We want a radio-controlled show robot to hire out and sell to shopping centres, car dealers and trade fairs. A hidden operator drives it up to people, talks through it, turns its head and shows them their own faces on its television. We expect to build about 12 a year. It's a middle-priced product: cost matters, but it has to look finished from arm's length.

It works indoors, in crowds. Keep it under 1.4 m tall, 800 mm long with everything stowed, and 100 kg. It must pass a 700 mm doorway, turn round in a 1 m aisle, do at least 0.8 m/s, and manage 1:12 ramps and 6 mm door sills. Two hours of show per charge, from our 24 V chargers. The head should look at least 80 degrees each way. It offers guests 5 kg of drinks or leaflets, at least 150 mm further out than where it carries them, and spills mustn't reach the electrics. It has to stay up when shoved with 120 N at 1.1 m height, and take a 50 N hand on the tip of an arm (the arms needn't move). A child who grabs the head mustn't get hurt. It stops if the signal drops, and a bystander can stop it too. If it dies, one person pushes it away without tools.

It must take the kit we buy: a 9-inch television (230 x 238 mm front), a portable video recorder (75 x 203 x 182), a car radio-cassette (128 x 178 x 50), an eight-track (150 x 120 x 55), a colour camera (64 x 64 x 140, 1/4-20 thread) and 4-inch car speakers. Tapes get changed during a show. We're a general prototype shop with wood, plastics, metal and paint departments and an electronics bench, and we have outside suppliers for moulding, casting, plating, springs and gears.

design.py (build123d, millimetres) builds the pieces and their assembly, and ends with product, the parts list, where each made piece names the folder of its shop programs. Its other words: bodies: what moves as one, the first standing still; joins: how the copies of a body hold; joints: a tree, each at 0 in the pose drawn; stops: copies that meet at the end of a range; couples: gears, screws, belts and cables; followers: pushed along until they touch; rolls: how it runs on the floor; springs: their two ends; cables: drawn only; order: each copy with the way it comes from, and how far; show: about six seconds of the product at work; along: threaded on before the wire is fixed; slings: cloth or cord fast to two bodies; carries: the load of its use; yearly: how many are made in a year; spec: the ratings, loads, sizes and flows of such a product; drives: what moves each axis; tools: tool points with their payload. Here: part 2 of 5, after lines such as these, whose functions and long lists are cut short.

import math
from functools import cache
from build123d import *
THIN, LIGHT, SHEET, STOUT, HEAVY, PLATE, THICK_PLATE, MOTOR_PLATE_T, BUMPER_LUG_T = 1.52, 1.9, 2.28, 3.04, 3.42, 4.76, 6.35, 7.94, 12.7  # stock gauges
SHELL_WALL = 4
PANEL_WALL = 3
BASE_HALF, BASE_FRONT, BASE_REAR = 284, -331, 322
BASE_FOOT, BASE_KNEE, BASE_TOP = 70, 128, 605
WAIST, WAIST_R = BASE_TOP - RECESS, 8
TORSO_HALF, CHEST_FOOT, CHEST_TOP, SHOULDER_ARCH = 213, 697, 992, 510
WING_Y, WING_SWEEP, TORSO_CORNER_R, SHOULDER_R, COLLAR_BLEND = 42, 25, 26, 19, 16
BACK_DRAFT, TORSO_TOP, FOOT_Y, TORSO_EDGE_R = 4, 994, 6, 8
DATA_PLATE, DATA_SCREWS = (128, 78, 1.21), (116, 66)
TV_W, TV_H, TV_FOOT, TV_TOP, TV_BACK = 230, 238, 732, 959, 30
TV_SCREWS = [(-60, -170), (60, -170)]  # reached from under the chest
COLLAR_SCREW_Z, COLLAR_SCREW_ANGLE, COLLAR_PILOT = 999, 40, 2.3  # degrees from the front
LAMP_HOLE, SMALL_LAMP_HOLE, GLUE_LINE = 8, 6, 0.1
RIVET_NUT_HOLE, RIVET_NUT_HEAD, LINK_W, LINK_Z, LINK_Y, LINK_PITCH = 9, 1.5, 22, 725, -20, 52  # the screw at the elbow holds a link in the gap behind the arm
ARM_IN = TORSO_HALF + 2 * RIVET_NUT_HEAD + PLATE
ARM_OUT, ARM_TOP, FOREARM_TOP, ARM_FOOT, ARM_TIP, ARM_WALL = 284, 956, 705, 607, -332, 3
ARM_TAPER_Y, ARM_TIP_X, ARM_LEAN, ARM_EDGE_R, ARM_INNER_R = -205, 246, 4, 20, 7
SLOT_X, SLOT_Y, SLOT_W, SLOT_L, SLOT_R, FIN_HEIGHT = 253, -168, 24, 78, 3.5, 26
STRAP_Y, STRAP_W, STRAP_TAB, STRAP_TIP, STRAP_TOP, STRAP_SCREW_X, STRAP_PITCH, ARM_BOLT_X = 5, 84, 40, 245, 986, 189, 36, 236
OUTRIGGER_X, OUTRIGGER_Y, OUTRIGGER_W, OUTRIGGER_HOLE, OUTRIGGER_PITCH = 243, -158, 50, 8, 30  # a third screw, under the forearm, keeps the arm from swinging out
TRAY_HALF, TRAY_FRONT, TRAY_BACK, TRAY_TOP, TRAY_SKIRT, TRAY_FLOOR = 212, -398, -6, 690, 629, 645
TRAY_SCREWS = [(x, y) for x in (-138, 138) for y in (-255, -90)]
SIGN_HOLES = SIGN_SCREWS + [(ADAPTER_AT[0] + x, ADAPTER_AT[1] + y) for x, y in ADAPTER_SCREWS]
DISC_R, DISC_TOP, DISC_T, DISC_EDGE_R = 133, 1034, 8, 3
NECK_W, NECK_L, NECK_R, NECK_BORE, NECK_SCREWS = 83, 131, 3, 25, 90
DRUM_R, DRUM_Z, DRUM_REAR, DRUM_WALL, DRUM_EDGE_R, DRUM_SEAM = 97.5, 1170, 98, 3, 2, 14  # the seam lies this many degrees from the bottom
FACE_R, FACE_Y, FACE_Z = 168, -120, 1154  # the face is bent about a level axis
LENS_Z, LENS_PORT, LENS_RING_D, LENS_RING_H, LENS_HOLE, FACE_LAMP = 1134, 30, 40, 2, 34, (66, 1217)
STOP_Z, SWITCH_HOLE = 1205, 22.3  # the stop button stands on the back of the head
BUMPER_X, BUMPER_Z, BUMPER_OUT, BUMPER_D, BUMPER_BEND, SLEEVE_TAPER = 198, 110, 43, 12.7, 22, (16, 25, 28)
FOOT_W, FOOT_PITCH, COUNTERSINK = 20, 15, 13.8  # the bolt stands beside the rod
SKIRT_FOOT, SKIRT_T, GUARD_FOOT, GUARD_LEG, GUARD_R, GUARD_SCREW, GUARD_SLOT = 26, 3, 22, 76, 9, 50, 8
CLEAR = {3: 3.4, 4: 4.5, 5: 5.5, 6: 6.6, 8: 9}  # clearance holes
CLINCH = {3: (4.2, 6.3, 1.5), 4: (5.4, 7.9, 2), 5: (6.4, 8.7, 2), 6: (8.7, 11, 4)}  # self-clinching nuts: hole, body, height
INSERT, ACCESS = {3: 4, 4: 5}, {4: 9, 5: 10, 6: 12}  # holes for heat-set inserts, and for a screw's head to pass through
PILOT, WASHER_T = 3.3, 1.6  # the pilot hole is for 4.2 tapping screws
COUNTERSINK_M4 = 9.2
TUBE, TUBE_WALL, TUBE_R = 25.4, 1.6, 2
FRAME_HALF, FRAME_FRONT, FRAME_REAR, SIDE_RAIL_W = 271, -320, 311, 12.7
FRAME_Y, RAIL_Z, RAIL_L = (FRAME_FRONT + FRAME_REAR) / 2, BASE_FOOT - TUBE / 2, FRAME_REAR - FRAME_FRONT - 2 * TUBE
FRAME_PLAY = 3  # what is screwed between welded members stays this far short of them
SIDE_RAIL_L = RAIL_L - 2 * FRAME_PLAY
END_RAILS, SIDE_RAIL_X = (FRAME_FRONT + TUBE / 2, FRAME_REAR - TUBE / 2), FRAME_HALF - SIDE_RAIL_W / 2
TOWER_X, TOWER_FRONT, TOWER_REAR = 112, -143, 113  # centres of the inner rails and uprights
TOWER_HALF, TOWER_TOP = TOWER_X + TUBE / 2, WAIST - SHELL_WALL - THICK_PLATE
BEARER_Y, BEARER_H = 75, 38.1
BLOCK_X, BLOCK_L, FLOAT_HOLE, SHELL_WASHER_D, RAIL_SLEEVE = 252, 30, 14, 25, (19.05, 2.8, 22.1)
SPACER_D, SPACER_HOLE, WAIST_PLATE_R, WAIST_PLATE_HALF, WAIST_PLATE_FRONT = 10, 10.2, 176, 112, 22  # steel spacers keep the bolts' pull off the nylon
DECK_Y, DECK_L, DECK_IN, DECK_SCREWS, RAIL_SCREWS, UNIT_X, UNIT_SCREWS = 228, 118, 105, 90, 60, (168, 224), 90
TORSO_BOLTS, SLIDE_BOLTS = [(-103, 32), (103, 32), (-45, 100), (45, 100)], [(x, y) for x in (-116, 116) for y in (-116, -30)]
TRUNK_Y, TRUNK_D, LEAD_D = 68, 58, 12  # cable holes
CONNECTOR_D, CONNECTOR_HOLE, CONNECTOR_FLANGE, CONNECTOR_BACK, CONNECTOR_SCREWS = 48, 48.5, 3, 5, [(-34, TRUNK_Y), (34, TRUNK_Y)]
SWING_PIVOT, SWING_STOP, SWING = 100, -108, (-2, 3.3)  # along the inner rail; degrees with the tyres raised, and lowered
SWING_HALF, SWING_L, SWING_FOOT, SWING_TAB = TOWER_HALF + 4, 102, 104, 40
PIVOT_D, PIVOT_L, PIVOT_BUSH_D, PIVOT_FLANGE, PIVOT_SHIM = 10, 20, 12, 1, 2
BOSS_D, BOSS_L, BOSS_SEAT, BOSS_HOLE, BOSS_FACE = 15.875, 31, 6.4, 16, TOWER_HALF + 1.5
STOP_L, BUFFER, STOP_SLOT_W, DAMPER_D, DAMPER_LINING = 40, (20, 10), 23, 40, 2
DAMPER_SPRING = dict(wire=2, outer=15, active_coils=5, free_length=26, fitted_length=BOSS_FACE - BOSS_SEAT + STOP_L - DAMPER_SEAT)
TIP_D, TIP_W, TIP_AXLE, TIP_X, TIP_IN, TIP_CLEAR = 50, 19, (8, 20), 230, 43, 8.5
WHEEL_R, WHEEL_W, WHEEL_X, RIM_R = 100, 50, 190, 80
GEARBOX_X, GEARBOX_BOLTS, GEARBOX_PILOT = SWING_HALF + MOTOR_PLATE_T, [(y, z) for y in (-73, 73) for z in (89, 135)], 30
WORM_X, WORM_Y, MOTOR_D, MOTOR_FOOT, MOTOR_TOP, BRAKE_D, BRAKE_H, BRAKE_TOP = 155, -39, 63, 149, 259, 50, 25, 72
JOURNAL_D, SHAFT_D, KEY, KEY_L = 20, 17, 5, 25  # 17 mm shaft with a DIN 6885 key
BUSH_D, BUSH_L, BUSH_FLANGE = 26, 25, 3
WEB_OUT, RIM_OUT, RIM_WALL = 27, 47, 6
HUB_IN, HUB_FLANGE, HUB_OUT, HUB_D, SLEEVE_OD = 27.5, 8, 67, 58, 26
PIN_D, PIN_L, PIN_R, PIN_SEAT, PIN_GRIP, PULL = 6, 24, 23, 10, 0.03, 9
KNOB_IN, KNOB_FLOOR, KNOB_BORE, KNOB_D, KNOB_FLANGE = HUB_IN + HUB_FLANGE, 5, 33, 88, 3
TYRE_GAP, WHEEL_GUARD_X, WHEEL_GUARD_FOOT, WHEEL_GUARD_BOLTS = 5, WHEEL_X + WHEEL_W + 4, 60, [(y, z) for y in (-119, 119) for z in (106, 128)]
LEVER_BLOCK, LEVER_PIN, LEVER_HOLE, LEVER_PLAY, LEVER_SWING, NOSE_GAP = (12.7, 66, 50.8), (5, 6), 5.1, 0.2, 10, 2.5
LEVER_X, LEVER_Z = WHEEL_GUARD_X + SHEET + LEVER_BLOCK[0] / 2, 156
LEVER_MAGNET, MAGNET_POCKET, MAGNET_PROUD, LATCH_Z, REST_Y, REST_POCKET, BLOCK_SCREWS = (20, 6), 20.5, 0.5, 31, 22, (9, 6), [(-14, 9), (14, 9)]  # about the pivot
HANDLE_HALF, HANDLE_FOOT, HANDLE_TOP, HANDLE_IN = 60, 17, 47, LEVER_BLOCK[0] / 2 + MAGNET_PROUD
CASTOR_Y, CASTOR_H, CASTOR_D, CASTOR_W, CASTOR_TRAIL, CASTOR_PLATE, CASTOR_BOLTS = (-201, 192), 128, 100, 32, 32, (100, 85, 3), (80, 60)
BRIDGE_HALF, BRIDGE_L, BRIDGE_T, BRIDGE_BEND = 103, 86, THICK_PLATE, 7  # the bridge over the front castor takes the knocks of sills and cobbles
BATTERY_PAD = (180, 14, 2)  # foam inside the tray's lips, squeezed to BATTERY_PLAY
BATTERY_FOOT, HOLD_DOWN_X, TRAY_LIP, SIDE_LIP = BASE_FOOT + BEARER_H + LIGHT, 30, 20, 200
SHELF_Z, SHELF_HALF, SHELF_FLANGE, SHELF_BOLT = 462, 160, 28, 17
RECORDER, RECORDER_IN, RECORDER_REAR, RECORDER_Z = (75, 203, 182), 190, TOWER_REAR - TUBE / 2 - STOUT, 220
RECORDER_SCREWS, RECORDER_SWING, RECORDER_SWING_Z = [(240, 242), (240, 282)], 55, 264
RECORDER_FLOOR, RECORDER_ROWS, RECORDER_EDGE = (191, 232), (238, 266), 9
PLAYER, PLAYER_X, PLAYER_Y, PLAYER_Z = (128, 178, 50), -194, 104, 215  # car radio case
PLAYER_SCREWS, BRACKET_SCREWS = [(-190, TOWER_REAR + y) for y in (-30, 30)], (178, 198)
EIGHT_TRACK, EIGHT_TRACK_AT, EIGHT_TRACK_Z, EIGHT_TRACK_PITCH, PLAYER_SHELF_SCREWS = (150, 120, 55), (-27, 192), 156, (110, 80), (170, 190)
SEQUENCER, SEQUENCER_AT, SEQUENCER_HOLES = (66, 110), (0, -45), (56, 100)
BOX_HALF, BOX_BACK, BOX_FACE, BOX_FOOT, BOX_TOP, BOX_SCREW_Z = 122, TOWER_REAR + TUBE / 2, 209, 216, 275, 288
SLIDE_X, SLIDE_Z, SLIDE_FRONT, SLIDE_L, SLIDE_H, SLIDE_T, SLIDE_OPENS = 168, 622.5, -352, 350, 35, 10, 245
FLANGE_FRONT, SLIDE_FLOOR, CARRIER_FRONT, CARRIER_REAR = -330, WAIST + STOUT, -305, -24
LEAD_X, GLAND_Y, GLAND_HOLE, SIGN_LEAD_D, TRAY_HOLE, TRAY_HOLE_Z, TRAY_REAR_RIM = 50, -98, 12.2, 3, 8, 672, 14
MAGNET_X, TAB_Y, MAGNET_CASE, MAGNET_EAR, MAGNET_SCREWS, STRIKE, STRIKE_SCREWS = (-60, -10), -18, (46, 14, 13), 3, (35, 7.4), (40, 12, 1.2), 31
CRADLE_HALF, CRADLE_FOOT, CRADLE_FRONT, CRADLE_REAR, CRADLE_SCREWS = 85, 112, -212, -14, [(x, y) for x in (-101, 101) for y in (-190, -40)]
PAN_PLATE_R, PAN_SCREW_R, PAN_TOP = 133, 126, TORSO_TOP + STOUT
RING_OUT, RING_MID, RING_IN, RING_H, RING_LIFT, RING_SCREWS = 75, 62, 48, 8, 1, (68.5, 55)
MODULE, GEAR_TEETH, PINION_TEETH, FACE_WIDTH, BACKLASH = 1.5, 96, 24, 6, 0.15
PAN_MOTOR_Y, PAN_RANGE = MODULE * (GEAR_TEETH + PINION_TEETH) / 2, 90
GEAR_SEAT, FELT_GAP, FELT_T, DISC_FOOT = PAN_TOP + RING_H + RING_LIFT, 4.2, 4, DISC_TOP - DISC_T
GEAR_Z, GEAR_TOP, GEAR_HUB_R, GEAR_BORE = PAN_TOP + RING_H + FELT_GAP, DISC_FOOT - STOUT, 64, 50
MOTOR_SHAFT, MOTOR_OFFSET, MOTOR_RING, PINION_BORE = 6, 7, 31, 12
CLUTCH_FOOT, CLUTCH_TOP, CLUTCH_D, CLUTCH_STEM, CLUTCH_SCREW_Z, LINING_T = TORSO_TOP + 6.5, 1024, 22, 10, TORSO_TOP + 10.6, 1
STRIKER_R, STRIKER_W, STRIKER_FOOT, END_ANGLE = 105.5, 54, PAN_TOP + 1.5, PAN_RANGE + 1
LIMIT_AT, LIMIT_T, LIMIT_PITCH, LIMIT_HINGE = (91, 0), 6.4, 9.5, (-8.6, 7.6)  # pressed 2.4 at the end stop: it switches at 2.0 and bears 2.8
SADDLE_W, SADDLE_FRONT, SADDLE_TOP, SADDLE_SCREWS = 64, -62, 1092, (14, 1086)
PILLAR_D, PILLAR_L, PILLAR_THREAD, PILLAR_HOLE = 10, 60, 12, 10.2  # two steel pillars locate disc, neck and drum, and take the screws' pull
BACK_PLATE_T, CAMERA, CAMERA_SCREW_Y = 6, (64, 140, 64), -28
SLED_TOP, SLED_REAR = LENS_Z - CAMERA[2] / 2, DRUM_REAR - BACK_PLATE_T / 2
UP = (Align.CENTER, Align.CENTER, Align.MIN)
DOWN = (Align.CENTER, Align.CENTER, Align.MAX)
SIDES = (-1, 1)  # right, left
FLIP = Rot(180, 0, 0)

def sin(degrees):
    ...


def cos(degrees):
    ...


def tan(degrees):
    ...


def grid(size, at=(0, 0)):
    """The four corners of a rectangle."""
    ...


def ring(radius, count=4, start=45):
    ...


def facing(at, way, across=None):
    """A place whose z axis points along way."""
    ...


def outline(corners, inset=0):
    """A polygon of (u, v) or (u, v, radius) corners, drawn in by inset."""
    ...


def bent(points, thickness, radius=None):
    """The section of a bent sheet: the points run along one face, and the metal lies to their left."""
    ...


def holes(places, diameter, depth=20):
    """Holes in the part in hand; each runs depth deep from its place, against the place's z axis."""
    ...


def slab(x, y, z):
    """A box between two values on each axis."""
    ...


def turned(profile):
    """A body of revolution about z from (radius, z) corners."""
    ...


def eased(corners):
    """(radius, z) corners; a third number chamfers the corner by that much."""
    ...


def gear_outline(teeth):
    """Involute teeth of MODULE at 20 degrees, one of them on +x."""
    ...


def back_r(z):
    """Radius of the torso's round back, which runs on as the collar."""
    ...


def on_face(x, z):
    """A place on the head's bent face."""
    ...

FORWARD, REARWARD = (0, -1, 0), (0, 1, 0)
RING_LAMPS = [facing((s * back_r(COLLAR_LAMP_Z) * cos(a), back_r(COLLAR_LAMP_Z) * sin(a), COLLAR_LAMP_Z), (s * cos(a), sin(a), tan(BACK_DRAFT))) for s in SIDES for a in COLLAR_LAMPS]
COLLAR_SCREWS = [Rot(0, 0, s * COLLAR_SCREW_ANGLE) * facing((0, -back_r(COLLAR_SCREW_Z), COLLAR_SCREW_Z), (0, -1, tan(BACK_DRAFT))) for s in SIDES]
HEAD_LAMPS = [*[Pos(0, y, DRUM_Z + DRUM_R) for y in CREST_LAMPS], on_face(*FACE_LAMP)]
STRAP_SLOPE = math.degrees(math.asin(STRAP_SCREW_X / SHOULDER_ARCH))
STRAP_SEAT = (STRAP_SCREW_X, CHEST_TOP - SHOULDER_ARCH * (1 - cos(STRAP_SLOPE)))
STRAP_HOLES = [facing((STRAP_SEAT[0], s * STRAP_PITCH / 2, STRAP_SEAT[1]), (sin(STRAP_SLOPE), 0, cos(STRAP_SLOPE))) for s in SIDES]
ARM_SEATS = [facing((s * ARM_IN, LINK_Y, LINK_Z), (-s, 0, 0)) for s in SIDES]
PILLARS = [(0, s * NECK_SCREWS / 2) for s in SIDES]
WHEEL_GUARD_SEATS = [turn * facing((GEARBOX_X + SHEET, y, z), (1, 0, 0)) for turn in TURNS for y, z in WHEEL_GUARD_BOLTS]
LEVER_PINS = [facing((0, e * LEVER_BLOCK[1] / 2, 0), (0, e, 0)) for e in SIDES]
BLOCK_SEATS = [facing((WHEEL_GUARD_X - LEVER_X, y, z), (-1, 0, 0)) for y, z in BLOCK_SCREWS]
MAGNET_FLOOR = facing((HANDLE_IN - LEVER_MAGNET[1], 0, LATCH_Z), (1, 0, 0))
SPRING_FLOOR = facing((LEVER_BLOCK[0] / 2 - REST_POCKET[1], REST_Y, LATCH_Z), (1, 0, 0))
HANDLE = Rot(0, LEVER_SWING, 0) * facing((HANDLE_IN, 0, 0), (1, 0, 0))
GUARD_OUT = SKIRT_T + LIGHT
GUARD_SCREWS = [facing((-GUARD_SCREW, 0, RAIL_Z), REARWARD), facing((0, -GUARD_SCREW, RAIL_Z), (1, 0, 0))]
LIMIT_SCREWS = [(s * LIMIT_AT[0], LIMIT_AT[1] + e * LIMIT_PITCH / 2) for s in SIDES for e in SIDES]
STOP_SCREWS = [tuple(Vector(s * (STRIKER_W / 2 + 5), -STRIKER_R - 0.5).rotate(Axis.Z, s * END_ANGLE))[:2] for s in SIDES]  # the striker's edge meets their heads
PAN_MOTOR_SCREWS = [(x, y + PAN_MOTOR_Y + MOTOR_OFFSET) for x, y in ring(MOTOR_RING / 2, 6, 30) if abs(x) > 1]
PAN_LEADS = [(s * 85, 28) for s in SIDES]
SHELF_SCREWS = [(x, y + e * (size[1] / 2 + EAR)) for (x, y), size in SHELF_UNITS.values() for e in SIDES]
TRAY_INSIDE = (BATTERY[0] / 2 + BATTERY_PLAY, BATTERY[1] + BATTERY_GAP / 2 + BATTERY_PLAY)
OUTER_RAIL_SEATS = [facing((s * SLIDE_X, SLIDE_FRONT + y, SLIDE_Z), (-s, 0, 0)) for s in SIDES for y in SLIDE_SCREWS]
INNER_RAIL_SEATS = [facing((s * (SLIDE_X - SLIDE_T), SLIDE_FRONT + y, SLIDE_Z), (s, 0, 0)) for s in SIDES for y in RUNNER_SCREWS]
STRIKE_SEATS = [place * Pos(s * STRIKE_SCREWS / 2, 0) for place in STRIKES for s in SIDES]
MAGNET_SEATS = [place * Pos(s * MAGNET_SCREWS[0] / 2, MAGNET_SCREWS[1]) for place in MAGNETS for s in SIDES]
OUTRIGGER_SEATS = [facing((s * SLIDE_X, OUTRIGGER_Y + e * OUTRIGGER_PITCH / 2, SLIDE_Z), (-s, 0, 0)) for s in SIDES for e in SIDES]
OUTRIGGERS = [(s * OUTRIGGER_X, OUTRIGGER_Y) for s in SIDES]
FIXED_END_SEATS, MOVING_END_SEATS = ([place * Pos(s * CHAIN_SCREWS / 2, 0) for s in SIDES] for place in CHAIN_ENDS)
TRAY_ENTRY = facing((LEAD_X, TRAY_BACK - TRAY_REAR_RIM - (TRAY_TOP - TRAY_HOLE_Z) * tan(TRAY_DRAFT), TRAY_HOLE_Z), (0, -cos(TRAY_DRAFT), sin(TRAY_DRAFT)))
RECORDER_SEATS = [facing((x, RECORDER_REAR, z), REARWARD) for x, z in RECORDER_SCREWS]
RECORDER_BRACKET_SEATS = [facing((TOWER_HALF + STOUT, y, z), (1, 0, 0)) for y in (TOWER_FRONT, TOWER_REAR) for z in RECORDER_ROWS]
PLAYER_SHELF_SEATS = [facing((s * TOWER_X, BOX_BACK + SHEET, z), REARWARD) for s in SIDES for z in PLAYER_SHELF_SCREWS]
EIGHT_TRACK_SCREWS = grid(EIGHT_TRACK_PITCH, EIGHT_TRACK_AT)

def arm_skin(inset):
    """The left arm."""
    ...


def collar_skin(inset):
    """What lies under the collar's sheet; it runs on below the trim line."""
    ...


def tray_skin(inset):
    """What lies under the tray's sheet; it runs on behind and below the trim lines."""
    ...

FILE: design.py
def make_waist_plate():
    """Bonded on the torso's floor; it reaches to the back wall and leads the tipping moment into the four bolts"""
    with BuildPart() as plate:
        with BuildSketch() as shape:
            Circle(WAIST_PLATE_R)
            with Locations((0, WAIST_PLATE_FRONT)):
                Rectangle(2 * WAIST_PLATE_HALF, WAIST_PLATE_R, align=(Align.CENTER, Align.MIN), mode=Mode.INTERSECT)
            fillet(shape.vertices(), 4)
            with Locations((0, TRUNK_Y)):
                Circle(CONNECTOR_HOLE / 2, mode=Mode.SUBTRACT)
            with Locations(*CONNECTOR_SCREWS):
                Circle(1.5, mode=Mode.SUBTRACT)
            with Locations(*TORSO_BOLTS):
                Circle(CLEAR[6] / 2, mode=Mode.SUBTRACT)
        extrude(amount=THICK_PLATE)
    return plate.part


def make_collar():
    with BuildPart() as collar:
        add(collar_skin(0))
        add(collar_skin(PANEL_WALL), mode=Mode.SUBTRACT)
        split(bisect_by=Plane.XY.offset(TORSO_TOP + GLUE_LINE))
        holes(RING_LAMPS, SMALL_LAMP_HOLE, 6)
        holes(COLLAR_SCREWS, COLLAR_PILOT, 6)
    return collar.part


def make_data_plate():
    with BuildPart() as plate:
        with BuildSketch():
            RectangleRounded(*DATA_PLATE[:2], 5)
            with Locations(*grid(DATA_SCREWS)):
                Circle(CLEAR[3] / 2, mode=Mode.SUBTRACT)
        extrude(amount=DATA_PLATE[2])
    return plate.part


STRAP_SLOT, STRAP_SLOT_DEPTH = (STRAP_TAB + 4, 6, 2), ARM_INNER_R + 2  # width, height, corner radius
STRAP_SLOT_Z = ARM_TOP - ARM_WALL - STRAP_SLOT[1] / 2


def make_left_arm():
    with BuildPart() as arm:
        add(arm_skin(0))
        add(arm_skin(ARM_WALL), mode=Mode.SUBTRACT)
        with BuildSketch(Plane.XY.offset(FOREARM_TOP)):
            with Locations((SLOT_X, SLOT_Y)):
                RectangleRounded(SLOT_W, SLOT_L, SLOT_R)
        extrude(amount=6, both=True, mode=Mode.SUBTRACT)
        with BuildSketch(Plane.YZ.offset(ARM_IN)):  # the shoulder strap's tab goes in here
            with Locations((STRAP_Y, STRAP_SLOT_Z + 0.1)):
                RectangleRounded(*STRAP_SLOT)
        extrude(amount=STRAP_SLOT_DEPTH, both=True, mode=Mode.SUBTRACT)
        holes([(ARM_BOLT_X, STRAP_Y, ARM_TOP)], CLEAR[5], 6)
        holes([ARM_SEATS[1], Pos(*OUTRIGGERS[1], ARM_FOOT) * FLIP], RIVET_NUT_HOLE, 6)
    return arm.part


def make_right_arm():
    with BuildPart() as arm:
        add(mirror(make_left_arm(), Plane.YZ, mode=Mode.PRIVATE))
    return arm.part


def make_shoulder_strap():
    """Lies on the shoulder, turns up the collar, and carries the arm on its tab."""
    level, upright = ARM_TOP - ARM_WALL - LIGHT, back_r(STRAP_TOP) + 2
    on_slope = lambda x: (x, STRAP_SEAT[1] - (x - STRAP_SEAT[0]) * tan(STRAP_SLOPE))
    knee = STRAP_SEAT[0] + (STRAP_SEAT[1] - level) / tan(STRAP_SLOPE)
    with BuildPart() as strap:
        with BuildSketch(Plane.XZ):
            add(bent([(upright, STRAP_TOP), on_slope(upright), (knee, level), (STRAP_TIP, level)], LIGHT, COLLAR_BLEND))
        extrude(amount=STRAP_W / 2, both=True)
        for s in SIDES:
            add(slab((ARM_IN - 1, STRAP_TIP + 1), sorted((s * STRAP_TAB / 2, s * STRAP_W)), (level - 1, ARM_TOP)), mode=Mode.SUBTRACT)
        holes([hole * Pos(0, 0, LIGHT) for hole in STRAP_HOLES], CLEAR[4], 3)
        holes([(ARM_BOLT_X, 0, ARM_TOP)], CLINCH[5][0], 8)
    return strap.part


def two_hole_strip(pitch, width):
    """The hole at the origin is countersunk from below for M6."""
    with BuildPart() as strip:
        with BuildSketch():
            with Locations((pitch / 2, 0)):
                SlotCenterToCenter(pitch, width)
            with Locations((pitch, 0)):
                Circle(CLEAR[6] / 2, mode=Mode.SUBTRACT)
        extrude(amount=PLATE)
        with Locations(FLIP):
            CounterSinkHole(CLEAR[6] / 2, COUNTERSINK / 2, counter_sink_angle=90)
    return strip.part


def make_arm_link():
    """Screwed to the arm on the bench, and then to the torso from outside."""
    return two_hole_strip(LINK_PITCH, LINK_W)


def make_forearm_insert():
    """A small pocket with a rim, and a fin along its inner side."""
    wall, depth = 1.6, 24
    with BuildPart() as insert:
        with BuildSketch():
            RectangleRounded(SLOT_W - 0.4, SLOT_L - 0.4, SLOT_R)
        extrude(amount=-depth)
        with BuildSketch():
            RectangleRounded(SLOT_W + 3, SLOT_L + 3, 1.5)
        extrude(amount=1.2)
        with BuildSketch(Plane.YZ.offset(-SLOT_W / 2 - 1.5)):
            add(outline([(-SLOT_L / 2, 0), (SLOT_L / 2, 0), (SLOT_L / 2, FIN_HEIGHT, 4), (-SLOT_L / 2, FIN_HEIGHT, 4)]))
        extrude(amount=3)
        with BuildSketch(Plane.XY.offset(wall - depth)):
            RectangleRounded(SLOT_W - 0.4 - 2 * wall, SLOT_L - 0.4 - 2 * wall, SLOT_R - wall)
        extrude(amount=depth, mode=Mode.SUBTRACT)
    return insert.part


def make_tray():
    with BuildPart() as tray:
        add(tray_skin(0))
        add(tray_skin(PANEL_WALL), mode=Mode.SUBTRACT)
        add(slab((-BASE_HALF, BASE_HALF), (TRAY_FRONT - 10, TRAY_BACK), (TRAY_SKIRT, TRAY_TOP + 1)), mode=Mode.INTERSECT)
        holes([(x, y, TRAY_FLOOR) for x, y in TRAY_SCREWS + SIGN_HOLES], CLEAR[4], 6)
        holes([TRAY_ENTRY], TRAY_HOLE, 6)
    return tray.part


def bumper_path():
    with BuildLine() as path:
        FilletPolyline((-BUMPER_X, -PLATE), (-BUMPER_X, -BUMPER_OUT), (BUMPER_X, -BUMPER_OUT), (BUMPER_X, -PLATE), radius=BUMPER_BEND)
    return path.wire()


def make_bumper():
    path = bumper_path()
    with BuildPart() as bumper:
        with BuildSketch(Plane(path @ 0, z_dir=path % 0)):
            Circle(BUMPER_D / 2)
        sweep(path=path)
        holes([facing((s * BUMPER_X, -PLATE, 0), REARWARD) for s in SIDES], 6, 10)
    return bumper.part


def make_bumper_foot():
    """Screwed to the rod from behind, and bolted to the chassis from in front."""
    return two_hole_strip(FOOT_PITCH, FOOT_W)


def skirt_screws(length):
    return [(s * (length / 2 + GUARD_OUT - GUARD_SCREW), 0) for s in SIDES] + [(0, 0)]


def skirt(length):
    with BuildPart() as strip:
        with BuildSketch():
            with Locations((0, (SKIRT_FOOT + BASE_FOOT - 1) / 2 - RAIL_Z)):
                RectangleRounded(length - 2 * (GUARD_R - SKIRT_T), BASE_FOOT - 1 - SKIRT_FOOT, 2)
            with Locations(*skirt_screws(length)):
                Circle(CLEAR[4] / 2, mode=Mode.SUBTRACT)
        extrude(amount=SKIRT_T)
    return strip.part


def make_end_skirt():
    return skirt(2 * FRAME_HALF)


def make_side_skirt():
    return skirt(FRAME_REAR - FRAME_FRONT)


def make_corner_guard():
    with BuildPart() as guard:
        with BuildSketch(Plane.XY.offset(GUARD_FOOT)):
            add(bent([(0, -GUARD_LEG), (0, 0), (-GUARD_LEG, 0)], LIGHT, GUARD_R))
        extrude(amount=BASE_FOOT - 2 - GUARD_FOOT)
        fillet([e for e in guard.edges() if abs(e.length - LIGHT) < 0.01 and min(e.center().X, e.center().Y) < 1 - GUARD_LEG], 4)
        with BuildSketch(*[Plane(seat) for seat in GUARD_SCREWS]):
            SlotOverall(GUARD_SLOT, CLEAR[4])
        extrude(amount=-3, mode=Mode.SUBTRACT)
    return guard.part


# ---------------------------------------------------------------- head
def make_turntable_disc():
    with BuildPart() as disc:
        Cylinder(DISC_R, DISC_T, align=UP)
        fillet(disc.edges().sort_by(Axis.Z)[-1], DISC_EDGE_R)
        holes([(0, 0, DISC_T)], NECK_BORE)
        holes([(x, y, DISC_T) for x, y in PILLARS], PILLAR_HOLE)
    return disc.part


def make_neck():
    with BuildPart() as neck:
        with BuildSketch(Plane.XY.offset(DISC_TOP)):
            RectangleRounded(NECK_W, NECK_L, NECK_R)
            Circle(NECK_BORE / 2, mode=Mode.SUBTRACT)
            with Locations(*PILLARS):
                Circle(PILLAR_HOLE / 2, mode=Mode.SUBTRACT)
        extrude(amount=DRUM_Z - DISC_TOP - DRUM_R / 2)
        with Locations((0, 0, DRUM_Z)):
            Cylinder(DRUM_R, 2 * NECK_L, rotation=(90, 0, 0), mode=Mode.SUBTRACT)
    return neck.part


def behind_face():
    """All that lies behind the head's face; the cylinder's seam is turned to the rear."""
    return Solid.make_cylinder(FACE_R - DRUM_WALL, 4 * DRUM_R, Plane((-2 * DRUM_R, FACE_Y + FACE_R, FACE_Z), (0, 1, 0), (1, 0, 0)))


def make_head_drum():
    """Sheet rolled hot into a tube and cemented along its seam; its front edge is milled to the face, which lies on the whole wall."""
    seam = Plane((0, DRUM_REAR, DRUM_Z), (sin(DRUM_SEAM), 0, -cos(DRUM_SEAM)), (0, -1, 0))
    with BuildPart() as drum:
        with BuildSketch(Plane(seam.origin, seam.x_dir, -seam.y_dir)):
            with Locations((DRUM_R, 0)):
                Rectangle(DRUM_WALL, DRUM_REAR - FACE_Y, align=(Align.MAX, Align.MIN))
        revolve(axis=Axis(seam.origin, seam.z_dir), revolution_arc=359.9)
        add(behind_face(), mode=Mode.INTERSECT)
        holes(HEAD_LAMPS[:-1], SMALL_LAMP_HOLE, 6)
        holes([Pos(0, 0, DRUM_Z - DRUM_R) * FLIP], NECK_BORE, 6)
        holes([Pos(x, y, DRUM_Z - DRUM_R) * FLIP for x, y in PILLARS], PILLAR_HOLE, 6)
    return drum.part


def make_head_face():
    front = Solid.make_cylinder(DRUM_R, 2 * DRUM_R, Plane((0, 0, DRUM_Z), (0, 0, 1), (0, -1, 0)))
    with BuildPart() as face:
        thicken((behind_face().faces().filter_by(GeomType.CYLINDER)[0] & front).faces()[0], DRUM_WALL)
        holes([on_face(0, LENS_Z)], LENS_HOLE, 6)
        holes(HEAD_LAMPS[-1:], SMALL_LAMP_HOLE, 6)
    return face.part


LENS_RING_SECTION = eased([(LENS_PORT / 2, LENS_RING_H, 0.8), (LENS_RING_D / 2, LENS_RING_H, 0.8), (LENS_RING_D / 2, 0), (LENS_HOLE / 2 - GLUE_LINE, 0), (LENS_HOLE / 2 - GLUE_LINE, -3.5, 0.4), (LENS_PORT / 2, -3.5)])


def make_lens_ring():
    return turned(LENS_RING_SECTION)


def make_head_back():
    """Its spigot points along +z, into the drum."""
    with BuildPart() as plate:
        Cylinder(DRUM_R, BACK_PLATE_T / 2, align=UP)
        fillet(plate.edges().sort_by(Axis.Z)[0], DRUM_EDGE_R)
        Cylinder(DRUM_R - DRUM_WALL - 0.3, BACK_PLATE_T, align=UP)
        holes([(s * SADDLE_SCREWS[0], SADDLE_SCREWS[1] - DRUM_Z, BACK_PLATE_T) for s in SIDES], CLEAR[4])
        holes([(0, STOP_Z - DRUM_Z, BACK_PLATE_T)], SWITCH_HOLE)
    return plate.part

def make_saddle():
    """Bonded in the drum; it sits on the two pillars, and carries the camera sled"""
    rear = SLED_REAR - THIN
    with BuildPart() as saddle:
        add(slab((-SADDLE_W / 2, SADDLE_W / 2), (SADDLE_FRONT, rear), (DRUM_Z - DRUM_R, SADDLE_TOP)))
        with Locations((0, 0, DRUM_Z)):
            Cylinder(DRUM_R - DRUM_WALL, 4 * DRUM_R, rotation=(90, 0, 0), mode=Mode.INTERSECT)
        holes([(0, 0, SADDLE_TOP)], NECK_BORE)
        holes([(x, y, SADDLE_TOP) for x, y in PILLARS], CLEAR[5])
        holes([Pos(x, y, DISC_FOOT) * FLIP for x, y in PILLARS], PILLAR_HOLE, PILLAR_L)
        holes([facing((s * SADDLE_SCREWS[0], rear, SADDLE_SCREWS[1]), REARWARD) for s in SIDES], 4, 12)
    return saddle.part


def make_camera_sled():
    with BuildPart() as sled:
        with BuildSketch(Plane.YZ):
            add(bent([(SLED_REAR, SADDLE_SCREWS[1] - 6), (SLED_REAR, SLED_TOP), (SADDLE_FRONT + 2, SLED_TOP), (SADDLE_FRONT + 2, SADDLE_TOP)], THIN))
        extrude(amount=SADDLE_W / 2 - 7, both=True)
        holes([(0, 0, SLED_TOP)], NECK_BORE, 4)
        holes([(0, CAMERA_SCREW_Y, SLED_TOP)], CLEAR[6], 4)  # 1/4-20 tripod screw
        holes([facing((s * SADDLE_SCREWS[0], SLED_REAR, SADDLE_SCREWS[1]), REARWARD) for s in SIDES], CLEAR[4], 4)
    return sled.part


# ---------------------------------------------------------------- head drive
def make_pan_plate():
    with BuildPart() as plate:
        with BuildSketch():
            Circle(PAN_PLATE_R)
            for spots, d in (([(0, 0)], GEAR_BORE), (ring(PAN_SCREW_R) + ring(RING_SCREWS[0]), CLEAR[4]), ([(0, PAN_MOTOR_Y)], 12.3), (PAN_MOTOR_SCREWS + LIMIT_SCREWS, CLEAR[3]),
                             (STOP_SCREWS, CLEAR[6]), (PAN_LEADS, LEAD_D)):
                with Locations(*spots):
                    Circle(d / 2, mode=Mode.SUBTRACT)
        extrude(amount=STOUT)
    return plate.part


GEAR_SECTION = eased([(GEAR_BORE / 2, GEAR_SEAT - 3, 1), (RING_IN - 0.1, GEAR_SEAT - 3, 0.5), (RING_IN - 0.1, GEAR_SEAT), (RING_MID - 2, GEAR_SEAT), (RING_MID - 2, GEAR_Z),
                      (GEAR_HUB_R, GEAR_Z), (GEAR_HUB_R, GEAR_TOP, 0.5), (GEAR_BORE / 2, GEAR_TOP, 1)])
GEAR_POCKET = (9, 6)  # the heads of the pillars' screws stand in these, and clock the striker


def make_pan_gear():
    with BuildPart() as gear:
        with BuildSketch(Plane.XY.offset(GEAR_Z)):
            add(gear_outline(GEAR_TEETH))
            Circle(GEAR_BORE / 2, mode=Mode.SUBTRACT)
        extrude(amount=FACE_WIDTH)
        add(turned(GEAR_SECTION))
        holes([(x, y, GEAR_TOP) for x, y in ring(RING_SCREWS[1])], CLEAR[4])
        holes([(x, y, GEAR_TOP) for x, y in PILLARS], *GEAR_POCKET)
    return gear.part


def make_pinion():
    with BuildPart() as pinion:
        with BuildSketch():
            add(gear_outline(PINION_TEETH))
            Circle(PINION_BORE / 2, mode=Mode.SUBTRACT)
        extrude(amount=FACE_WIDTH)
    return pinion.part


PINION_SEAT, CLUTCH_STEP = PINION_BORE / 2 - 0.02, GEAR_Z + FACE_WIDTH - 0.8
CLUTCH_SECTION = eased([(MOTOR_SHAFT / 2, CLUTCH_TOP), (CLUTCH_STEM / 2, CLUTCH_TOP, 0.6), (CLUTCH_STEM / 2, CLUTCH_STEP), (PINION_SEAT, CLUTCH_STEP, 0.4), (PINION_SEAT, GEAR_Z - LINING_T),
                        (CLUTCH_D / 2, GEAR_Z - LINING_T), (CLUTCH_D / 2, CLUTCH_FOOT), (MOTOR_SHAFT / 2, CLUTCH_FOOT)])


def make_clutch_hub():
    """The pinion is pressed on its collar by a disc spring, and slips when the head is forced."""
    with BuildPart() as hub:
        add(turned(CLUTCH_SECTION))
        holes([facing((0, CLUTCH_D / 2, CLUTCH_SCREW_Z), REARWARD)], 3, CLUTCH_D / 2)
    return hub.part


def annulus(outer, inner, thickness):
    with BuildPart() as washer:
        with BuildSketch():
            Circle(outer / 2)
            Circle(inner / 2, mode=Mode.SUBTRACT)
        extrude(amount=thickness)
    return washer.part


def make_clutch_lining():
    return annulus(CLUTCH_D, PINION_BORE + 0.4, LINING_T)


def make_felt_ring():
    return annulus(2 * RING_MID + 8, 2 * RING_MID + 1, FELT_T)


def make_striker():
    """Screwed through the gear to the turntable ring; it carries the pillars. The flat of its finger runs up on the switches' rollers, and its edges meet the stop screws."""
    with BuildPart() as striker:
        with BuildSketch(Plane.YZ):
            add(bent([(0, DISC_FOOT), (-STRIKER_R - STOUT, DISC_FOOT), (-STRIKER_R - STOUT, STRIKER_FOOT)], STOUT))
        extrude(amount=STRIKER_W / 2, both=True)
        with Locations((0, 0, GEAR_TOP)):
            Cylinder(GEAR_HUB_R, STOUT, align=UP)
        holes([(0, 0, DISC_FOOT)], GEAR_BORE, 4)
        holes([(x, y, DISC_FOOT) for x, y in PILLARS], CLEAR[5], 4)
        with Locations(*[(x, y, DISC_FOOT) for x, y in ring(RING_SCREWS[1])]):
            CounterSinkHole(CLEAR[4] / 2, COUNTERSINK_M4 / 2, counter_sink_angle=90)
    return striker.part


def make_switch_plate():
    """The nut of a limit switch, under the pan plate, whose large holes let the switch be set by 0.7 each way."""
    with BuildPart() as plate:
        with BuildSketch():
            RectangleRounded(10, LIMIT_PITCH + 10, 2)
            with Locations(*[(0, s * LIMIT_PITCH / 2) for s in SIDES]):
                Circle(1, mode=Mode.SUBTRACT)
        extrude(amount=SHEET)
    return plate.part


# ---------------------------------------------------------------- chassis
def tube(length, height=TUBE, width=TUBE):
    """Steel tube along x, about its middle."""
    with BuildPart() as piece:
        with BuildSketch(Plane.YZ):
            RectangleRounded(width, height, TUBE_R)
            RectangleRounded(width - 2 * TUBE_WALL, height - 2 * TUBE_WALL, TUBE_R - TUBE_WALL, mode=Mode.SUBTRACT)
        extrude(amount=length / 2, both=True)
    return piece.part


def make_end_rail():
    """Its outer face is -y."""
    with BuildPart() as rail:
        add(tube(2 * FRAME_HALF))
        holes([(s * BLOCK_X, 0, TUBE / 2) for s in SIDES], FLOAT_HOLE, TUBE)
        holes([facing((x, -TUBE / 2, 0), FORWARD) for x, _ in skirt_screws(2 * FRAME_HALF)], PILOT, 4)
    return rail.part


def make_rail_sleeve():
    """Tacked inside the open end of an end rail; it takes the pull of a shell bolt, which has 3.7 of float in it each way."""
    d, wall, length = RAIL_SLEEVE
    return annulus(d, d - 2 * wall, length)


def make_shell_washer():
    return annulus(SHELL_WASHER_D, CLEAR[6], PLATE)


def make_inner_rail():
    """Its x axis points rearward in the robot."""
    with BuildPart() as rail:
        add(tube(RAIL_L))
        holes([(e * DECK_Y + k * DECK_SCREWS / 2, 0, TUBE / 2) for e in SIDES for k in SIDES], PILOT, 4)
        holes([facing((y - FRAME_Y, TUBE / 2, 0), REARWARD) for y in (SWING_PIVOT, SWING_STOP)], BOSS_HOLE, TUBE)
    return rail.part


def make_side_rail():
    """Screwed under the decks from below; its outer face is -y."""
    with BuildPart() as rail:
        add(tube(SIDE_RAIL_L, width=SIDE_RAIL_W))
        holes([(e * DECK_Y + k * RAIL_SCREWS / 2, 0, TUBE / 2) for e in SIDES for k in SIDES], CLEAR[5], TUBE)
        holes([facing((x, -SIDE_RAIL_W / 2, 0), FORWARD) for x, _ in skirt_screws(FRAME_REAR - FRAME_FRONT)], PILOT, 4)
    return rail.part


def make_pivot_boss():
    """Welded through an inner rail; the shoulder of a pivot screw or of a stop screw stands in its seat."""
    with BuildPart() as boss:
        Cylinder(BOSS_D / 2, BOSS_L, align=DOWN)
        holes([(0, 0, 0)], 8, BOSS_L)
        holes([(0, 0, 0)], PIVOT_D, BOSS_SEAT)
    return boss.part


def make_damper_lining():
    return annulus(DAMPER_D, PIVOT_D + 1, DAMPER_LINING)


def make_damper_disc():
    return annulus(DAMPER_D, PIVOT_D + 0.3, STOUT)


def make_damper_spring():
    return coil(DAMPER_SPRING)


def make_anti_tip_lug():
    """Drawn about its wheel's axle, with x toward the end rail and y up; it is welded to the rail's inner face and underside."""
    face, under = TIP_IN - TUBE / 2, BASE_FOOT - TUBE - TIP_CLEAR - TIP_D / 2
    with BuildPart() as lug:
        with BuildSketch():
            add(outline([(-11, -11, 10), (12, -11, 20), (face + 20, under - 6, 3), (face + 20, under), (face, under), (face, under + TUBE - TUBE_R), (face - 10, under + TUBE - TUBE_R, 6), (-11, 8, 10)]))
            Circle(3, mode=Mode.SUBTRACT)
        extrude(amount=MOTOR_PLATE_T / 2, both=True)
    return lug.part


def make_bearer():
    with BuildPart() as bearer:
        add(tube(2 * TOWER_HALF, BEARER_H))
        holes([Pos(0, 0, -BEARER_H / 2) * FLIP], PILOT, 4)  # vent
    return bearer.part


UPRIGHT_L, UPRIGHT_Z = TOWER_TOP - BASE_FOOT, (TOWER_TOP + BASE_FOOT) / 2


def make_front_upright():
    """Lies along x, which points up in the robot; its +y face is the outer one."""
    with BuildPart() as upright:
        add(tube(UPRIGHT_L))
        shelf_bolt = facing((SHELF_Z - SHELF_BOLT - UPRIGHT_Z, TUBE / 2, 0), REARWARD)
        holes([shelf_bolt], CLEAR[5], TUBE)
        holes([shelf_bolt], ACCESS[5], 4)
        holes([(z - UPRIGHT_Z, 0, TUBE / 2) for z in RECORDER_ROWS], PILOT, TUBE)
    return upright.part


def make_rear_upright():
    with BuildPart() as upright:
        add(make_front_upright())
        holes([facing((z - UPRIGHT_Z, TUBE / 2, 0), REARWARD) for z in (*PLAYER_SHELF_SCREWS, BOX_SCREW_Z)], PILOT, 4)
        holes([(z - UPRIGHT_Z, 0, TUBE / 2) for z in BRACKET_SCREWS], PILOT, TUBE)
    return upright.part


def make_top_plate():
    front, rear = TOWER_FRONT - TUBE / 2 - 3, TOWER_REAR + TUBE / 2 + 1
    with BuildPart() as plate:
        with BuildSketch():
            with Locations((0, (front + rear) / 2)):
                RectangleRounded(2 * TOWER_HALF + 2, rear - front, 3)
            with Locations((0, -62)):
                RectangleRounded(168, 142, 12, mode=Mode.SUBTRACT)
            with Locations((0, TRUNK_Y)):
                Circle(CONNECTOR_HOLE / 2, mode=Mode.SUBTRACT)
            with Locations(*CONNECTOR_SCREWS):
                Circle(1.5, mode=Mode.SUBTRACT)
            with Locations(*TORSO_BOLTS, *SLIDE_BOLTS):
                Circle(3, mode=Mode.SUBTRACT)
        extrude(amount=THICK_PLATE)
    return plate.part


def make_motor_plate():
    """A side of the rocker, drawn in the robot's y and z; its belly clears the brake, and its tail passes over the rear deck."""
    nose, jaw, chin, belly, foot, top = SWING_STOP - 24, SWING_STOP + 24, 29, BRAKE_TOP + 4, 41, MOTOR_FOOT - 3
    heel, tail, ledge = SWING_PIVOT + 18, CASTOR_Y[1] + SWING_L / 2 + 4, CASTOR_H + 9
    low, high = (RAIL_Z + (SWING_PIVOT - SWING_STOP) * sin(angle) for angle in SWING)
    with BuildPart() as plate:
        with BuildSketch():
            add(outline([(nose, chin, 22), (jaw, chin, 22), (jaw, belly, 8), (40, belly, 20), (SWING_PIVOT - 14, foot, 14), (heel, foot, 14), (heel + 20, 92, 12), (tail, SWING_FOOT - 4, 4),
                         (tail, ledge, 4), (heel + 20, ledge, 20), (85, top, 20), (nose, top, 8)]))
            with Locations((SWING_PIVOT, RAIL_Z)):
                Circle(PIVOT_BUSH_D / 2, mode=Mode.SUBTRACT)
            with Locations((SWING_STOP, (low + high) / 2)):
                SlotOverall(high - low + BUFFER[0], STOP_SLOT_W, rotation=90, mode=Mode.SUBTRACT)
            with Locations((CASTOR_Y[1], CASTOR_H)):  # the swing arm's tab lies in here
                Rectangle(SWING_TAB + 0.3, 20, align=(Align.CENTER, Align.MIN), mode=Mode.SUBTRACT)
            with Locations((-42, 111), (42, 111)):
                RectangleRounded(32, 38, 10, mode=Mode.SUBTRACT)
            with Locations((0, WHEEL_R)):
                Circle(GEARBOX_PILOT / 2 + 0.15, mode=Mode.SUBTRACT)
            with Locations(*GEARBOX_BOLTS):
                Circle(4, mode=Mode.SUBTRACT)
            with Locations(*WHEEL_GUARD_BOLTS):
                Circle(2.5, mode=Mode.SUBTRACT)
        extrude(amount=MOTOR_PLATE_T / 2, both=True)
    return plate.part


def make_bumper_lug():
    """Drawn in the robot's y and z; it stands on the front rail, against the inside of the shell."""
    front, top = BASE_FRONT + PANEL_WALL + SHELL_WALL, BUMPER_Z + 9
    with BuildPart() as lug:
        with BuildSketch():
            add(outline([(front, BASE_FOOT), (front + 28, BASE_FOOT), (front + 16, top, 3), (front, top, 2)]))
        extrude(amount=BUMPER_LUG_T / 2, both=True)
        holes([facing((front, BUMPER_Z, 0), (-1, 0, 0))], 6, 11)
    return lug.part


def make_battery_tray():
    wide, long = (half + LIGHT for half in TRAY_INSIDE)
    with BuildPart() as tray:
        with BuildSketch(Plane.YZ):
            add(bent([(-long, TRAY_LIP), (-long, 0), (long, 0), (long, TRAY_LIP)], LIGHT))
        extrude(amount=wide - 2 * LIGHT, both=True)
        with BuildSketch(Plane.XZ):
            add(bent([(-wide, TRAY_LIP), (-wide, 0), (wide, 0), (wide, TRAY_LIP)], LIGHT))
        extrude(amount=SIDE_LIP / 2, both=True)
        holes([(s * HOLD_DOWN_X, 0, LIGHT) for s in SIDES], CLINCH[6][0], 3)
    return tray.part


def make_battery_pad():
    with BuildPart() as pad:
        with BuildSketch():
            RectangleRounded(*BATTERY_PAD[:2], 2)
        extrude(amount=BATTERY_PAD[2])
    return pad.part


def make_battery_clamp():
    with BuildPart() as clamp:
        with BuildSketch():
            RectangleRounded(2 * HOLD_DOWN_X + 30, 50, 6)
            with Locations(*[(s * HOLD_DOWN_X, 0) for s in SIDES]):
                Circle(CLEAR[6] / 2, mode=Mode.SUBTRACT)
        extrude(amount=STOUT)
    return clamp.part


def make_castor_bridge():
    top = CASTOR_H + BRIDGE_T
    with BuildPart() as bridge:
        with BuildSketch(Plane.XZ):
            add(bent([(BRIDGE_HALF, BASE_FOOT), (BRIDGE_HALF, top), (-BRIDGE_HALF, top), (-BRIDGE_HALF, BASE_FOOT)], BRIDGE_T, BRIDGE_BEND))
        extrude(amount=BRIDGE_L / 2, both=True)
        holes([(x, y, top) for x, y in grid(CASTOR_BOLTS)], CLEAR[8], 7)
    return bridge.part


def make_swing_arm():
    """The rocker's cross member, a channel over the rear castor; its tabs locate the motor plates for welding."""
    top, half = CASTOR_H + HEAVY, SWING_L / 2
    with BuildPart() as arm:
        with BuildSketch(Plane.YZ):
            add(bent([(half, SWING_FOOT), (half, top), (-half, top), (-half, SWING_FOOT)], HEAVY, 4))
        extrude(amount=SWING_HALF, both=True)
        with BuildSketch(Plane.XY.offset(CASTOR_H)):
            Rectangle(2 * GEARBOX_X - 2, SWING_TAB)
        extrude(amount=HEAVY)
        holes([(x, y, top) for x, y in grid(CASTOR_BOLTS)], CLEAR[8], 5)
    return arm.part


def coil(spring):
    return annulus(spring["outer"], spring["outer"] - 2 * spring["wire"], spring["fitted_length"])


def make_deck():
    """Drawn for the left side."""
    with BuildPart() as deck:
        with BuildSketch():
            with Locations(((DECK_IN + FRAME_HALF) / 2, 0)):
                RectangleRounded(FRAME_HALF - DECK_IN, DECK_L, 4)
            with Locations(*[(TOWER_X, e * DECK_SCREWS / 2) for e in SIDES]):
                Circle(CLEAR[4] / 2, mode=Mode.SUBTRACT)
            with Locations(*[(SIDE_RAIL_X, e * RAIL_SCREWS / 2) for e in SIDES]):
                Circle(2.5, mode=Mode.SUBTRACT)
            with Locations(*[(x, e * UNIT_SCREWS / 2) for x in UNIT_X for e in SIDES]):
                Circle(2, mode=Mode.SUBTRACT)
        extrude(amount=THICK_PLATE)
    return deck.part


def make_upper_shelf():
    """Its top face is z = 0; shims fill the play at its front flange."""
    front, rear = TOWER_FRONT + TUBE / 2 + FRAME_PLAY, TOWER_REAR - TUBE / 2
    with BuildPart() as piece:
        with BuildSketch(Plane.YZ):
            add(bent([(rear, -SHELF_FLANGE), (rear, 0), (front, 0), (front, -SHELF_FLANGE)], SHEET))
        extrude(amount=SHELF_HALF, both=True)
        holes([facing((s * TOWER_X, y, -SHELF_BOLT), way) for s in SIDES for y, way in ((front, FORWARD), (rear, REARWARD))], CLINCH[5][0], 4)
        holes(SHELF_SCREWS, CLINCH[4][0], 4)
        holes(grid(SEQUENCER_HOLES, SEQUENCER_AT), CLINCH[3][0], 4)
    return piece.part


def make_recorder_bracket():
    """A floor over the wheel guard, between two arms whose tabs lie on the outer faces of the left uprights; the front tab is slotted."""
    (inner, outer), under = RECORDER_FLOOR, RECORDER_Z - STOUT
    front, rear = TOWER_FRONT + TUBE / 2 + 4, RECORDER_REAR + STOUT
    low, high = RECORDER_ROWS[0] - RECORDER_EDGE, RECORDER_ROWS[1] + RECORDER_EDGE
    screw_x, screw_high = RECORDER_SCREWS[1]
    with BuildPart() as bracket:
        with BuildSketch(Plane.YZ.offset(inner)):
            add(bent([(front, high), (front, under), (rear, under), (rear, high)], STOUT))
        extrude(amount=outer - inner)
        with BuildSketch(Plane.XY.offset(low)):
            add(bent([(outer, front + STOUT), (TOWER_HALF, front + STOUT), (TOWER_HALF, TOWER_FRONT - TUBE / 2)], STOUT))
            add(bent([(TOWER_HALF, TOWER_REAR + TUBE / 2), (TOWER_HALF, RECORDER_REAR), (outer, RECORDER_REAR)], STOUT))
        extrude(amount=high - low)
        with BuildSketch(Plane.XZ.offset(-rear)):
            add(outline([(inner, low), (screw_x + 12, low, 6), (screw_x + 12, screw_high + 12, 8), (outer - 12, screw_high + 12, 8), (inner, high)]))
        extrude(amount=STOUT)
        holes([seat * Pos(0, 0, STOUT) for seat in RECORDER_SEATS] + RECORDER_BRACKET_SEATS[2:], CLEAR[4], 4)
        with BuildSketch(*[Plane(seat) for seat in RECORDER_BRACKET_SEATS[:2]]):
            SlotOverall(CLEAR[4] + 2 * FRAME_PLAY, CLEAR[4])
        extrude(amount=-4, mode=Mode.SUBTRACT)
    return bracket.part


def make_player_bracket():
    with BuildPart() as bracket:
        with BuildSketch(Plane.XZ.offset(-TOWER_REAR)):
            add(bent([(-TOWER_HALF, BRACKET_SCREWS[0] - 10), (-TOWER_HALF, PLAYER_Z), (PLAYER_X - 35, PLAYER_Z)], STOUT, 4))
        extrude(amount=45, both=True)
        holes([(x, y, PLAYER_Z) for x, y in PLAYER_SCREWS], CLEAR[4], 5)
        holes([facing((-TOWER_HALF, TOWER_REAR, z), (1, 0, 0)) for z in BRACKET_SCREWS], CLEAR[4], 5)
    return bracket.part


def make_player_shelf():
    under = EIGHT_TRACK_Z - SHEET
    with BuildPart() as shelf:
        with BuildSketch(Plane.YZ):
            add(bent([(BOX_BACK, PLAYER_SHELF_SCREWS[1] + 10), (BOX_BACK, under), (EIGHT_TRACK_SCREWS[1][1] + 12, under)], SHEET))
        extrude(amount=BOX_HALF, both=True)
        holes([(x, y, EIGHT_TRACK_Z) for x, y in EIGHT_TRACK_SCREWS] + PLAYER_SHELF_SEATS, CLEAR[4], 3)
    return shelf.part


def make_slide_base():
    """A channel that backs the slides over their length."""
    top, half = SLIDE_Z + SLIDE_H / 2, SLIDE_X + STOUT
    with BuildPart() as base:
        with BuildSketch(Plane.XZ):
            add(bent([(-half, top), (-half, WAIST), (half, WAIST), (half, top)], STOUT))
        extrude(amount=-FLANGE_FRONT)
        with BuildSketch(Plane.XY.offset(WAIST)):
            with Locations((0, FLANGE_FRONT + 55)):
                RectangleRounded(260, 70, 12)
        extrude(amount=STOUT, mode=Mode.SUBTRACT)
        holes([(x, y, SLIDE_FLOOR) for x, y in SLIDE_BOLTS], CLEAR[6], 4)
        holes(MAGNET_SEATS + FIXED_END_SEATS, 3, 4)
        holes([(LEAD_X, GLAND_Y, SLIDE_FLOOR)], 30, 4)  # round the gland's nut
        holes(OUTER_RAIL_SEATS, CLINCH[4][0], 4)
        holes(OUTRIGGER_SEATS, 4, 4)
        holes([seat * Pos(0, 0, SLIDE_T + STOUT) for seat in INNER_RAIL_SEATS], ACCESS[4], 4)
    return base.part


def make_outrigger():
    """Runs from the slide base under a forearm; drawn for the left side."""
    heel, tip, half = SLIDE_X + STOUT, OUTRIGGER_X + 13, OUTRIGGER_W / 2
    with BuildPart() as angle:
        with BuildSketch(Plane.XZ):
            add(bent([(heel, SLIDE_Z + 12), (heel, WAIST), (tip, WAIST)], STOUT))
        extrude(amount=half, both=True)
        with BuildSketch(Plane.XY.offset(WAIST)):
            add(outline([(heel, -half), (heel + 25, -half), (tip, -12, 8), (tip, 12, 8), (heel + 25, half), (heel, half)]))
        extrude(amount=SLIDE_H, mode=Mode.INTERSECT)
        holes([facing((heel, e * OUTRIGGER_PITCH / 2, SLIDE_Z), (-1, 0, 0)) for e in SIDES], CLEAR[4], 4)
        holes([(OUTRIGGER_X, 0, SLIDE_FLOOR)], OUTRIGGER_HOLE, 4)  # room for the moulding's tolerance
    return angle.part


def make_tray_carrier():
    """The tab at its rear carries the two magnets' strikes."""
    top, foot, half = TRAY_FLOOR - PANEL_WALL, SLIDE_Z - 10, SLIDE_X - SLIDE_T
    with BuildPart() as carrier:
        with BuildSketch(Plane.XZ.offset(-CARRIER_FRONT)):
            add(bent([(half, foot), (half, top), (-half, top), (-half, foot)], SHEET))
        extrude(amount=CARRIER_FRONT - CARRIER_REAR)
        with BuildSketch(Plane.YZ.offset(sum(MAGNET_X) / 2)):
            add(bent([(TAB_Y, SLIDE_FLOOR + 1.2), (TAB_Y, top), (CARRIER_REAR, top)], SHEET))
        extrude(amount=(MAGNET_X[1] - MAGNET_X[0] + STRIKE[0]) / 2 + 3, both=True)
        holes([(x, y, top) for x, y in TRAY_SCREWS] + INNER_RAIL_SEATS, CLINCH[4][0], 4)
        holes(STRIKE_SEATS, CLINCH[3][0], 4)
        holes([seat * FLIP * Pos(0, 0, SHEET) for seat in MOVING_END_SEATS], 3, 4)
    return carrier.part


def make_television_cradle():
    floor = CHEST_FOOT + SHELL_WALL
    with BuildPart() as cradle:
        with BuildSketch(Plane.XZ.offset(-CRADLE_REAR)):
            add(bent([(CRADLE_FOOT, floor + SHEET), (CRADLE_HALF, floor + SHEET), (CRADLE_HALF, TV_FOOT), (-CRADLE_HALF, TV_FOOT), (-CRADLE_HALF, floor + SHEET), (-CRADLE_FOOT, floor + SHEET)], SHEET))
        extrude(amount=CRADLE_REAR - CRADLE_FRONT)
        holes([(x, y, floor + SHEET) for x, y in CRADLE_SCREWS], CLINCH[4][0], 4)
        holes([(x, y, TV_FOOT) for x, y in TV_SCREWS], CLEAR[5], 4)
    return cradle.part


# ---------------------------------------------------------------- wheels and their release hubs
WHEEL_PINS = ring(PIN_R, 2, 90)
WINDOW_R, WINDOW_D = 51, 25
WHEEL_SECTION = eased([(BUSH_D / 2, BUSH_FLANGE, 0.5), (RIM_R, BUSH_FLANGE, 1), (RIM_R, RIM_OUT, 0.5), (RIM_R - RIM_WALL, RIM_OUT, 0.5), (RIM_R - RIM_WALL, WEB_OUT), (BUSH_D / 2, WEB_OUT, 0.5)])


def make_wheel_centre():
    with BuildPart() as wheel:
        add(turned(WHEEL_SECTION))
        holes([(x, y, WEB_OUT) for x, y in ring(PIN_R, 6, 90)], PIN_D + 0.2, WEB_OUT)
        holes([(x, y, WEB_OUT) for x, y in ring(WINDOW_R, 8, 0)], WINDOW_D, WEB_OUT)
    return wheel.part


SLEEVE_R = SLEEVE_OD / 2 - 0.04
HUB_SECTION = eased([(SHAFT_D / 2, HUB_OUT), (SLEEVE_R, HUB_OUT, 0.8), (SLEEVE_R, KNOB_IN), (HUB_D / 2, KNOB_IN, 0.4), (HUB_D / 2, HUB_IN, 0.4), (SHAFT_D / 2, HUB_IN, 0.4)])
KEYWAY_TO = SHAFT_D / 2 + 2.3


def make_drive_hub():
    """Keyed to the gearbox shaft; the knob's pins pass through its flange into the wheel."""
    with BuildPart() as hub:
        add(turned(HUB_SECTION))
        add(slab((0, KEYWAY_TO), (-KEY / 2, KEY / 2), (HUB_IN, HUB_OUT)), mode=Mode.SUBTRACT)
        holes([(x, y, KNOB_IN) for x, y in WHEEL_PINS], PIN_D + 0.2, HUB_FLANGE)
    return hub.part


KNOB_OUT = HUB_OUT - PULL
KNOB_SECTION = eased([(KNOB_BORE / 2, KNOB_OUT, 0.5), (KNOB_BORE / 2, KNOB_IN + KNOB_FLOOR), (SLEEVE_OD / 2, KNOB_IN + KNOB_FLOOR), (SLEEVE_OD / 2, KNOB_IN, 0.5), (HUB_D / 2, KNOB_IN, 0.5),
                      (HUB_D / 2, KNOB_OUT - KNOB_FLANGE), (KNOB_D / 2, KNOB_OUT - KNOB_FLANGE, 0.4), (KNOB_D / 2, KNOB_OUT, 0.4)])


def make_release_knob():
    """Drawn out by its flange, it takes its pins out of the wheel, which then runs free."""
    with BuildPart() as knob:
        add(turned(KNOB_SECTION))
        holes([(x, y, KNOB_OUT) for x, y in WHEEL_PINS], PIN_D - PIN_GRIP, KNOB_OUT - KNOB_IN)
    return knob.part

def make_wheel_guard():
    """Drawn for the left side: a wall beside the tyre, three flanges over it, and two arms with feet; the knob turns in its fork."""
    out, reach, edge = WHEEL_GUARD_X + SHEET, WHEEL_R + TYRE_GAP + SHEET, WHEEL_R + TYRE_GAP - SHEET
    half, fork, foot = edge * tan(22.5), KNOB_D / 2 + TYRE_GAP, WHEEL_GUARD_BOLTS[2][0] + 9
    with BuildPart() as guard:
        with BuildSketch(Plane.YZ.offset(WHEEL_GUARD_X)):
            add(outline([(-edge, WHEEL_GUARD_FOOT), (edge, WHEEL_GUARD_FOOT), (edge, WHEEL_R + half), (half, WHEEL_R + edge), (-half, WHEEL_R + edge), (-edge, WHEEL_R + half)]))
            with Locations((0, WHEEL_R - fork)):
                SlotCenterToCenter(2 * fork, 2 * fork, rotation=90, mode=Mode.SUBTRACT)
            with Locations(*[(e * (LEVER_BLOCK[1] + PLATE) / 2, LEVER_Z - 9) for e in SIDES]):  # the lever's cheeks pass here
                SlotOverall(66, 9, rotation=90, mode=Mode.SUBTRACT)
            with Locations(*[(y, LEVER_Z + z) for y, z in BLOCK_SCREWS]):
                Circle(CLEAR[5] / 2, mode=Mode.SUBTRACT)
            with Locations((REST_Y, LEVER_Z + LATCH_Z)):
                Circle(CLEAR[5] / 2, mode=Mode.SUBTRACT)
        extrude(amount=SHEET)
        for angle in (-45, 0, 45):
            with BuildSketch(Plane(Pos(0, 0, WHEEL_R) * Rot(angle + 90, 0, 0))):
                add(bent([(out, edge - 1), (out, reach), (WHEEL_X, reach)], SHEET))
            extrude(amount=half - 0.5, both=True)
        for plane in (Plane.XY.offset(WHEEL_GUARD_FOOT), Plane((0, 0, WHEEL_GUARD_FOOT), (1, 0, 0), (0, 0, -1))):
            with BuildSketch(plane):
                add(bent([(out, edge - 1), (out, reach), (GEARBOX_X + SHEET, reach), (GEARBOX_X + SHEET, foot)], SHEET))
            extrude(amount=WHEEL_R + half - 0.5 - WHEEL_GUARD_FOOT, dir=(0, 0, 1))
        with BuildSketch(Plane.XZ):  # room for the swing stop
            add(outline([(SWING_HALF, 0), (WHEEL_X - 8, 0), (WHEEL_X - 8, 95, 8), (SWING_HALF, 95)]))
        extrude(amount=foot + 1, both=True, mode=Mode.SUBTRACT)
        holes(WHEEL_GUARD_SEATS[4:], CLEAR[5], 3)
    return guard.part


def make_lever_block():
    """Screwed on a wheel guard; its origin is on the lever's pivot."""
    thick, long, high = LEVER_BLOCK
    with BuildPart() as block:
        add(slab((-thick / 2, thick / 2), (-long / 2, long / 2), (-thick / 2, high - thick / 2)))
        holes(LEVER_PINS, 4, 11)
        holes([seat * Pos(0, 0, -SHEET) for seat in BLOCK_SEATS], 5, thick)
        holes([MAGNET_FLOOR * Pos(0, 0, LEVER_MAGNET[1])], MAGNET_POCKET, LEVER_MAGNET[1])
        holes([SPRING_FLOOR * Pos(0, 0, REST_POCKET[1])], *REST_POCKET)
        holes([SPRING_FLOOR], 4, thick)
    return block.part


def make_release_cheek():
    """About the pivot, x outward. Its nose lies in the wheel's dish, behind the knob's flange."""
    axle, nose = WHEEL_R - LEVER_Z, WHEEL_X + KNOB_OUT - KNOB_FLANGE - NOSE_GAP - LEVER_X
    low, high = ((HANDLE * Pos(0, v)).position for v in (HANDLE_FOOT + 1, HANDLE_TOP - 8))
    with BuildPart() as cheek:
        with BuildSketch():
            add(outline([(-15, axle - 11, 3), (nose, axle, 12), (-13, -23, 4), (8, -7, 6), (low.X, low.Z), (high.X, high.Z), (6, high.Z, 3), (-8, 4, 8), (-25, -17, 8), (-22, axle - 11, 3)]))
            Circle(LEVER_HOLE / 2, mode=Mode.SUBTRACT)
        extrude(amount=PLATE / 2, both=True)
    return cheek.part
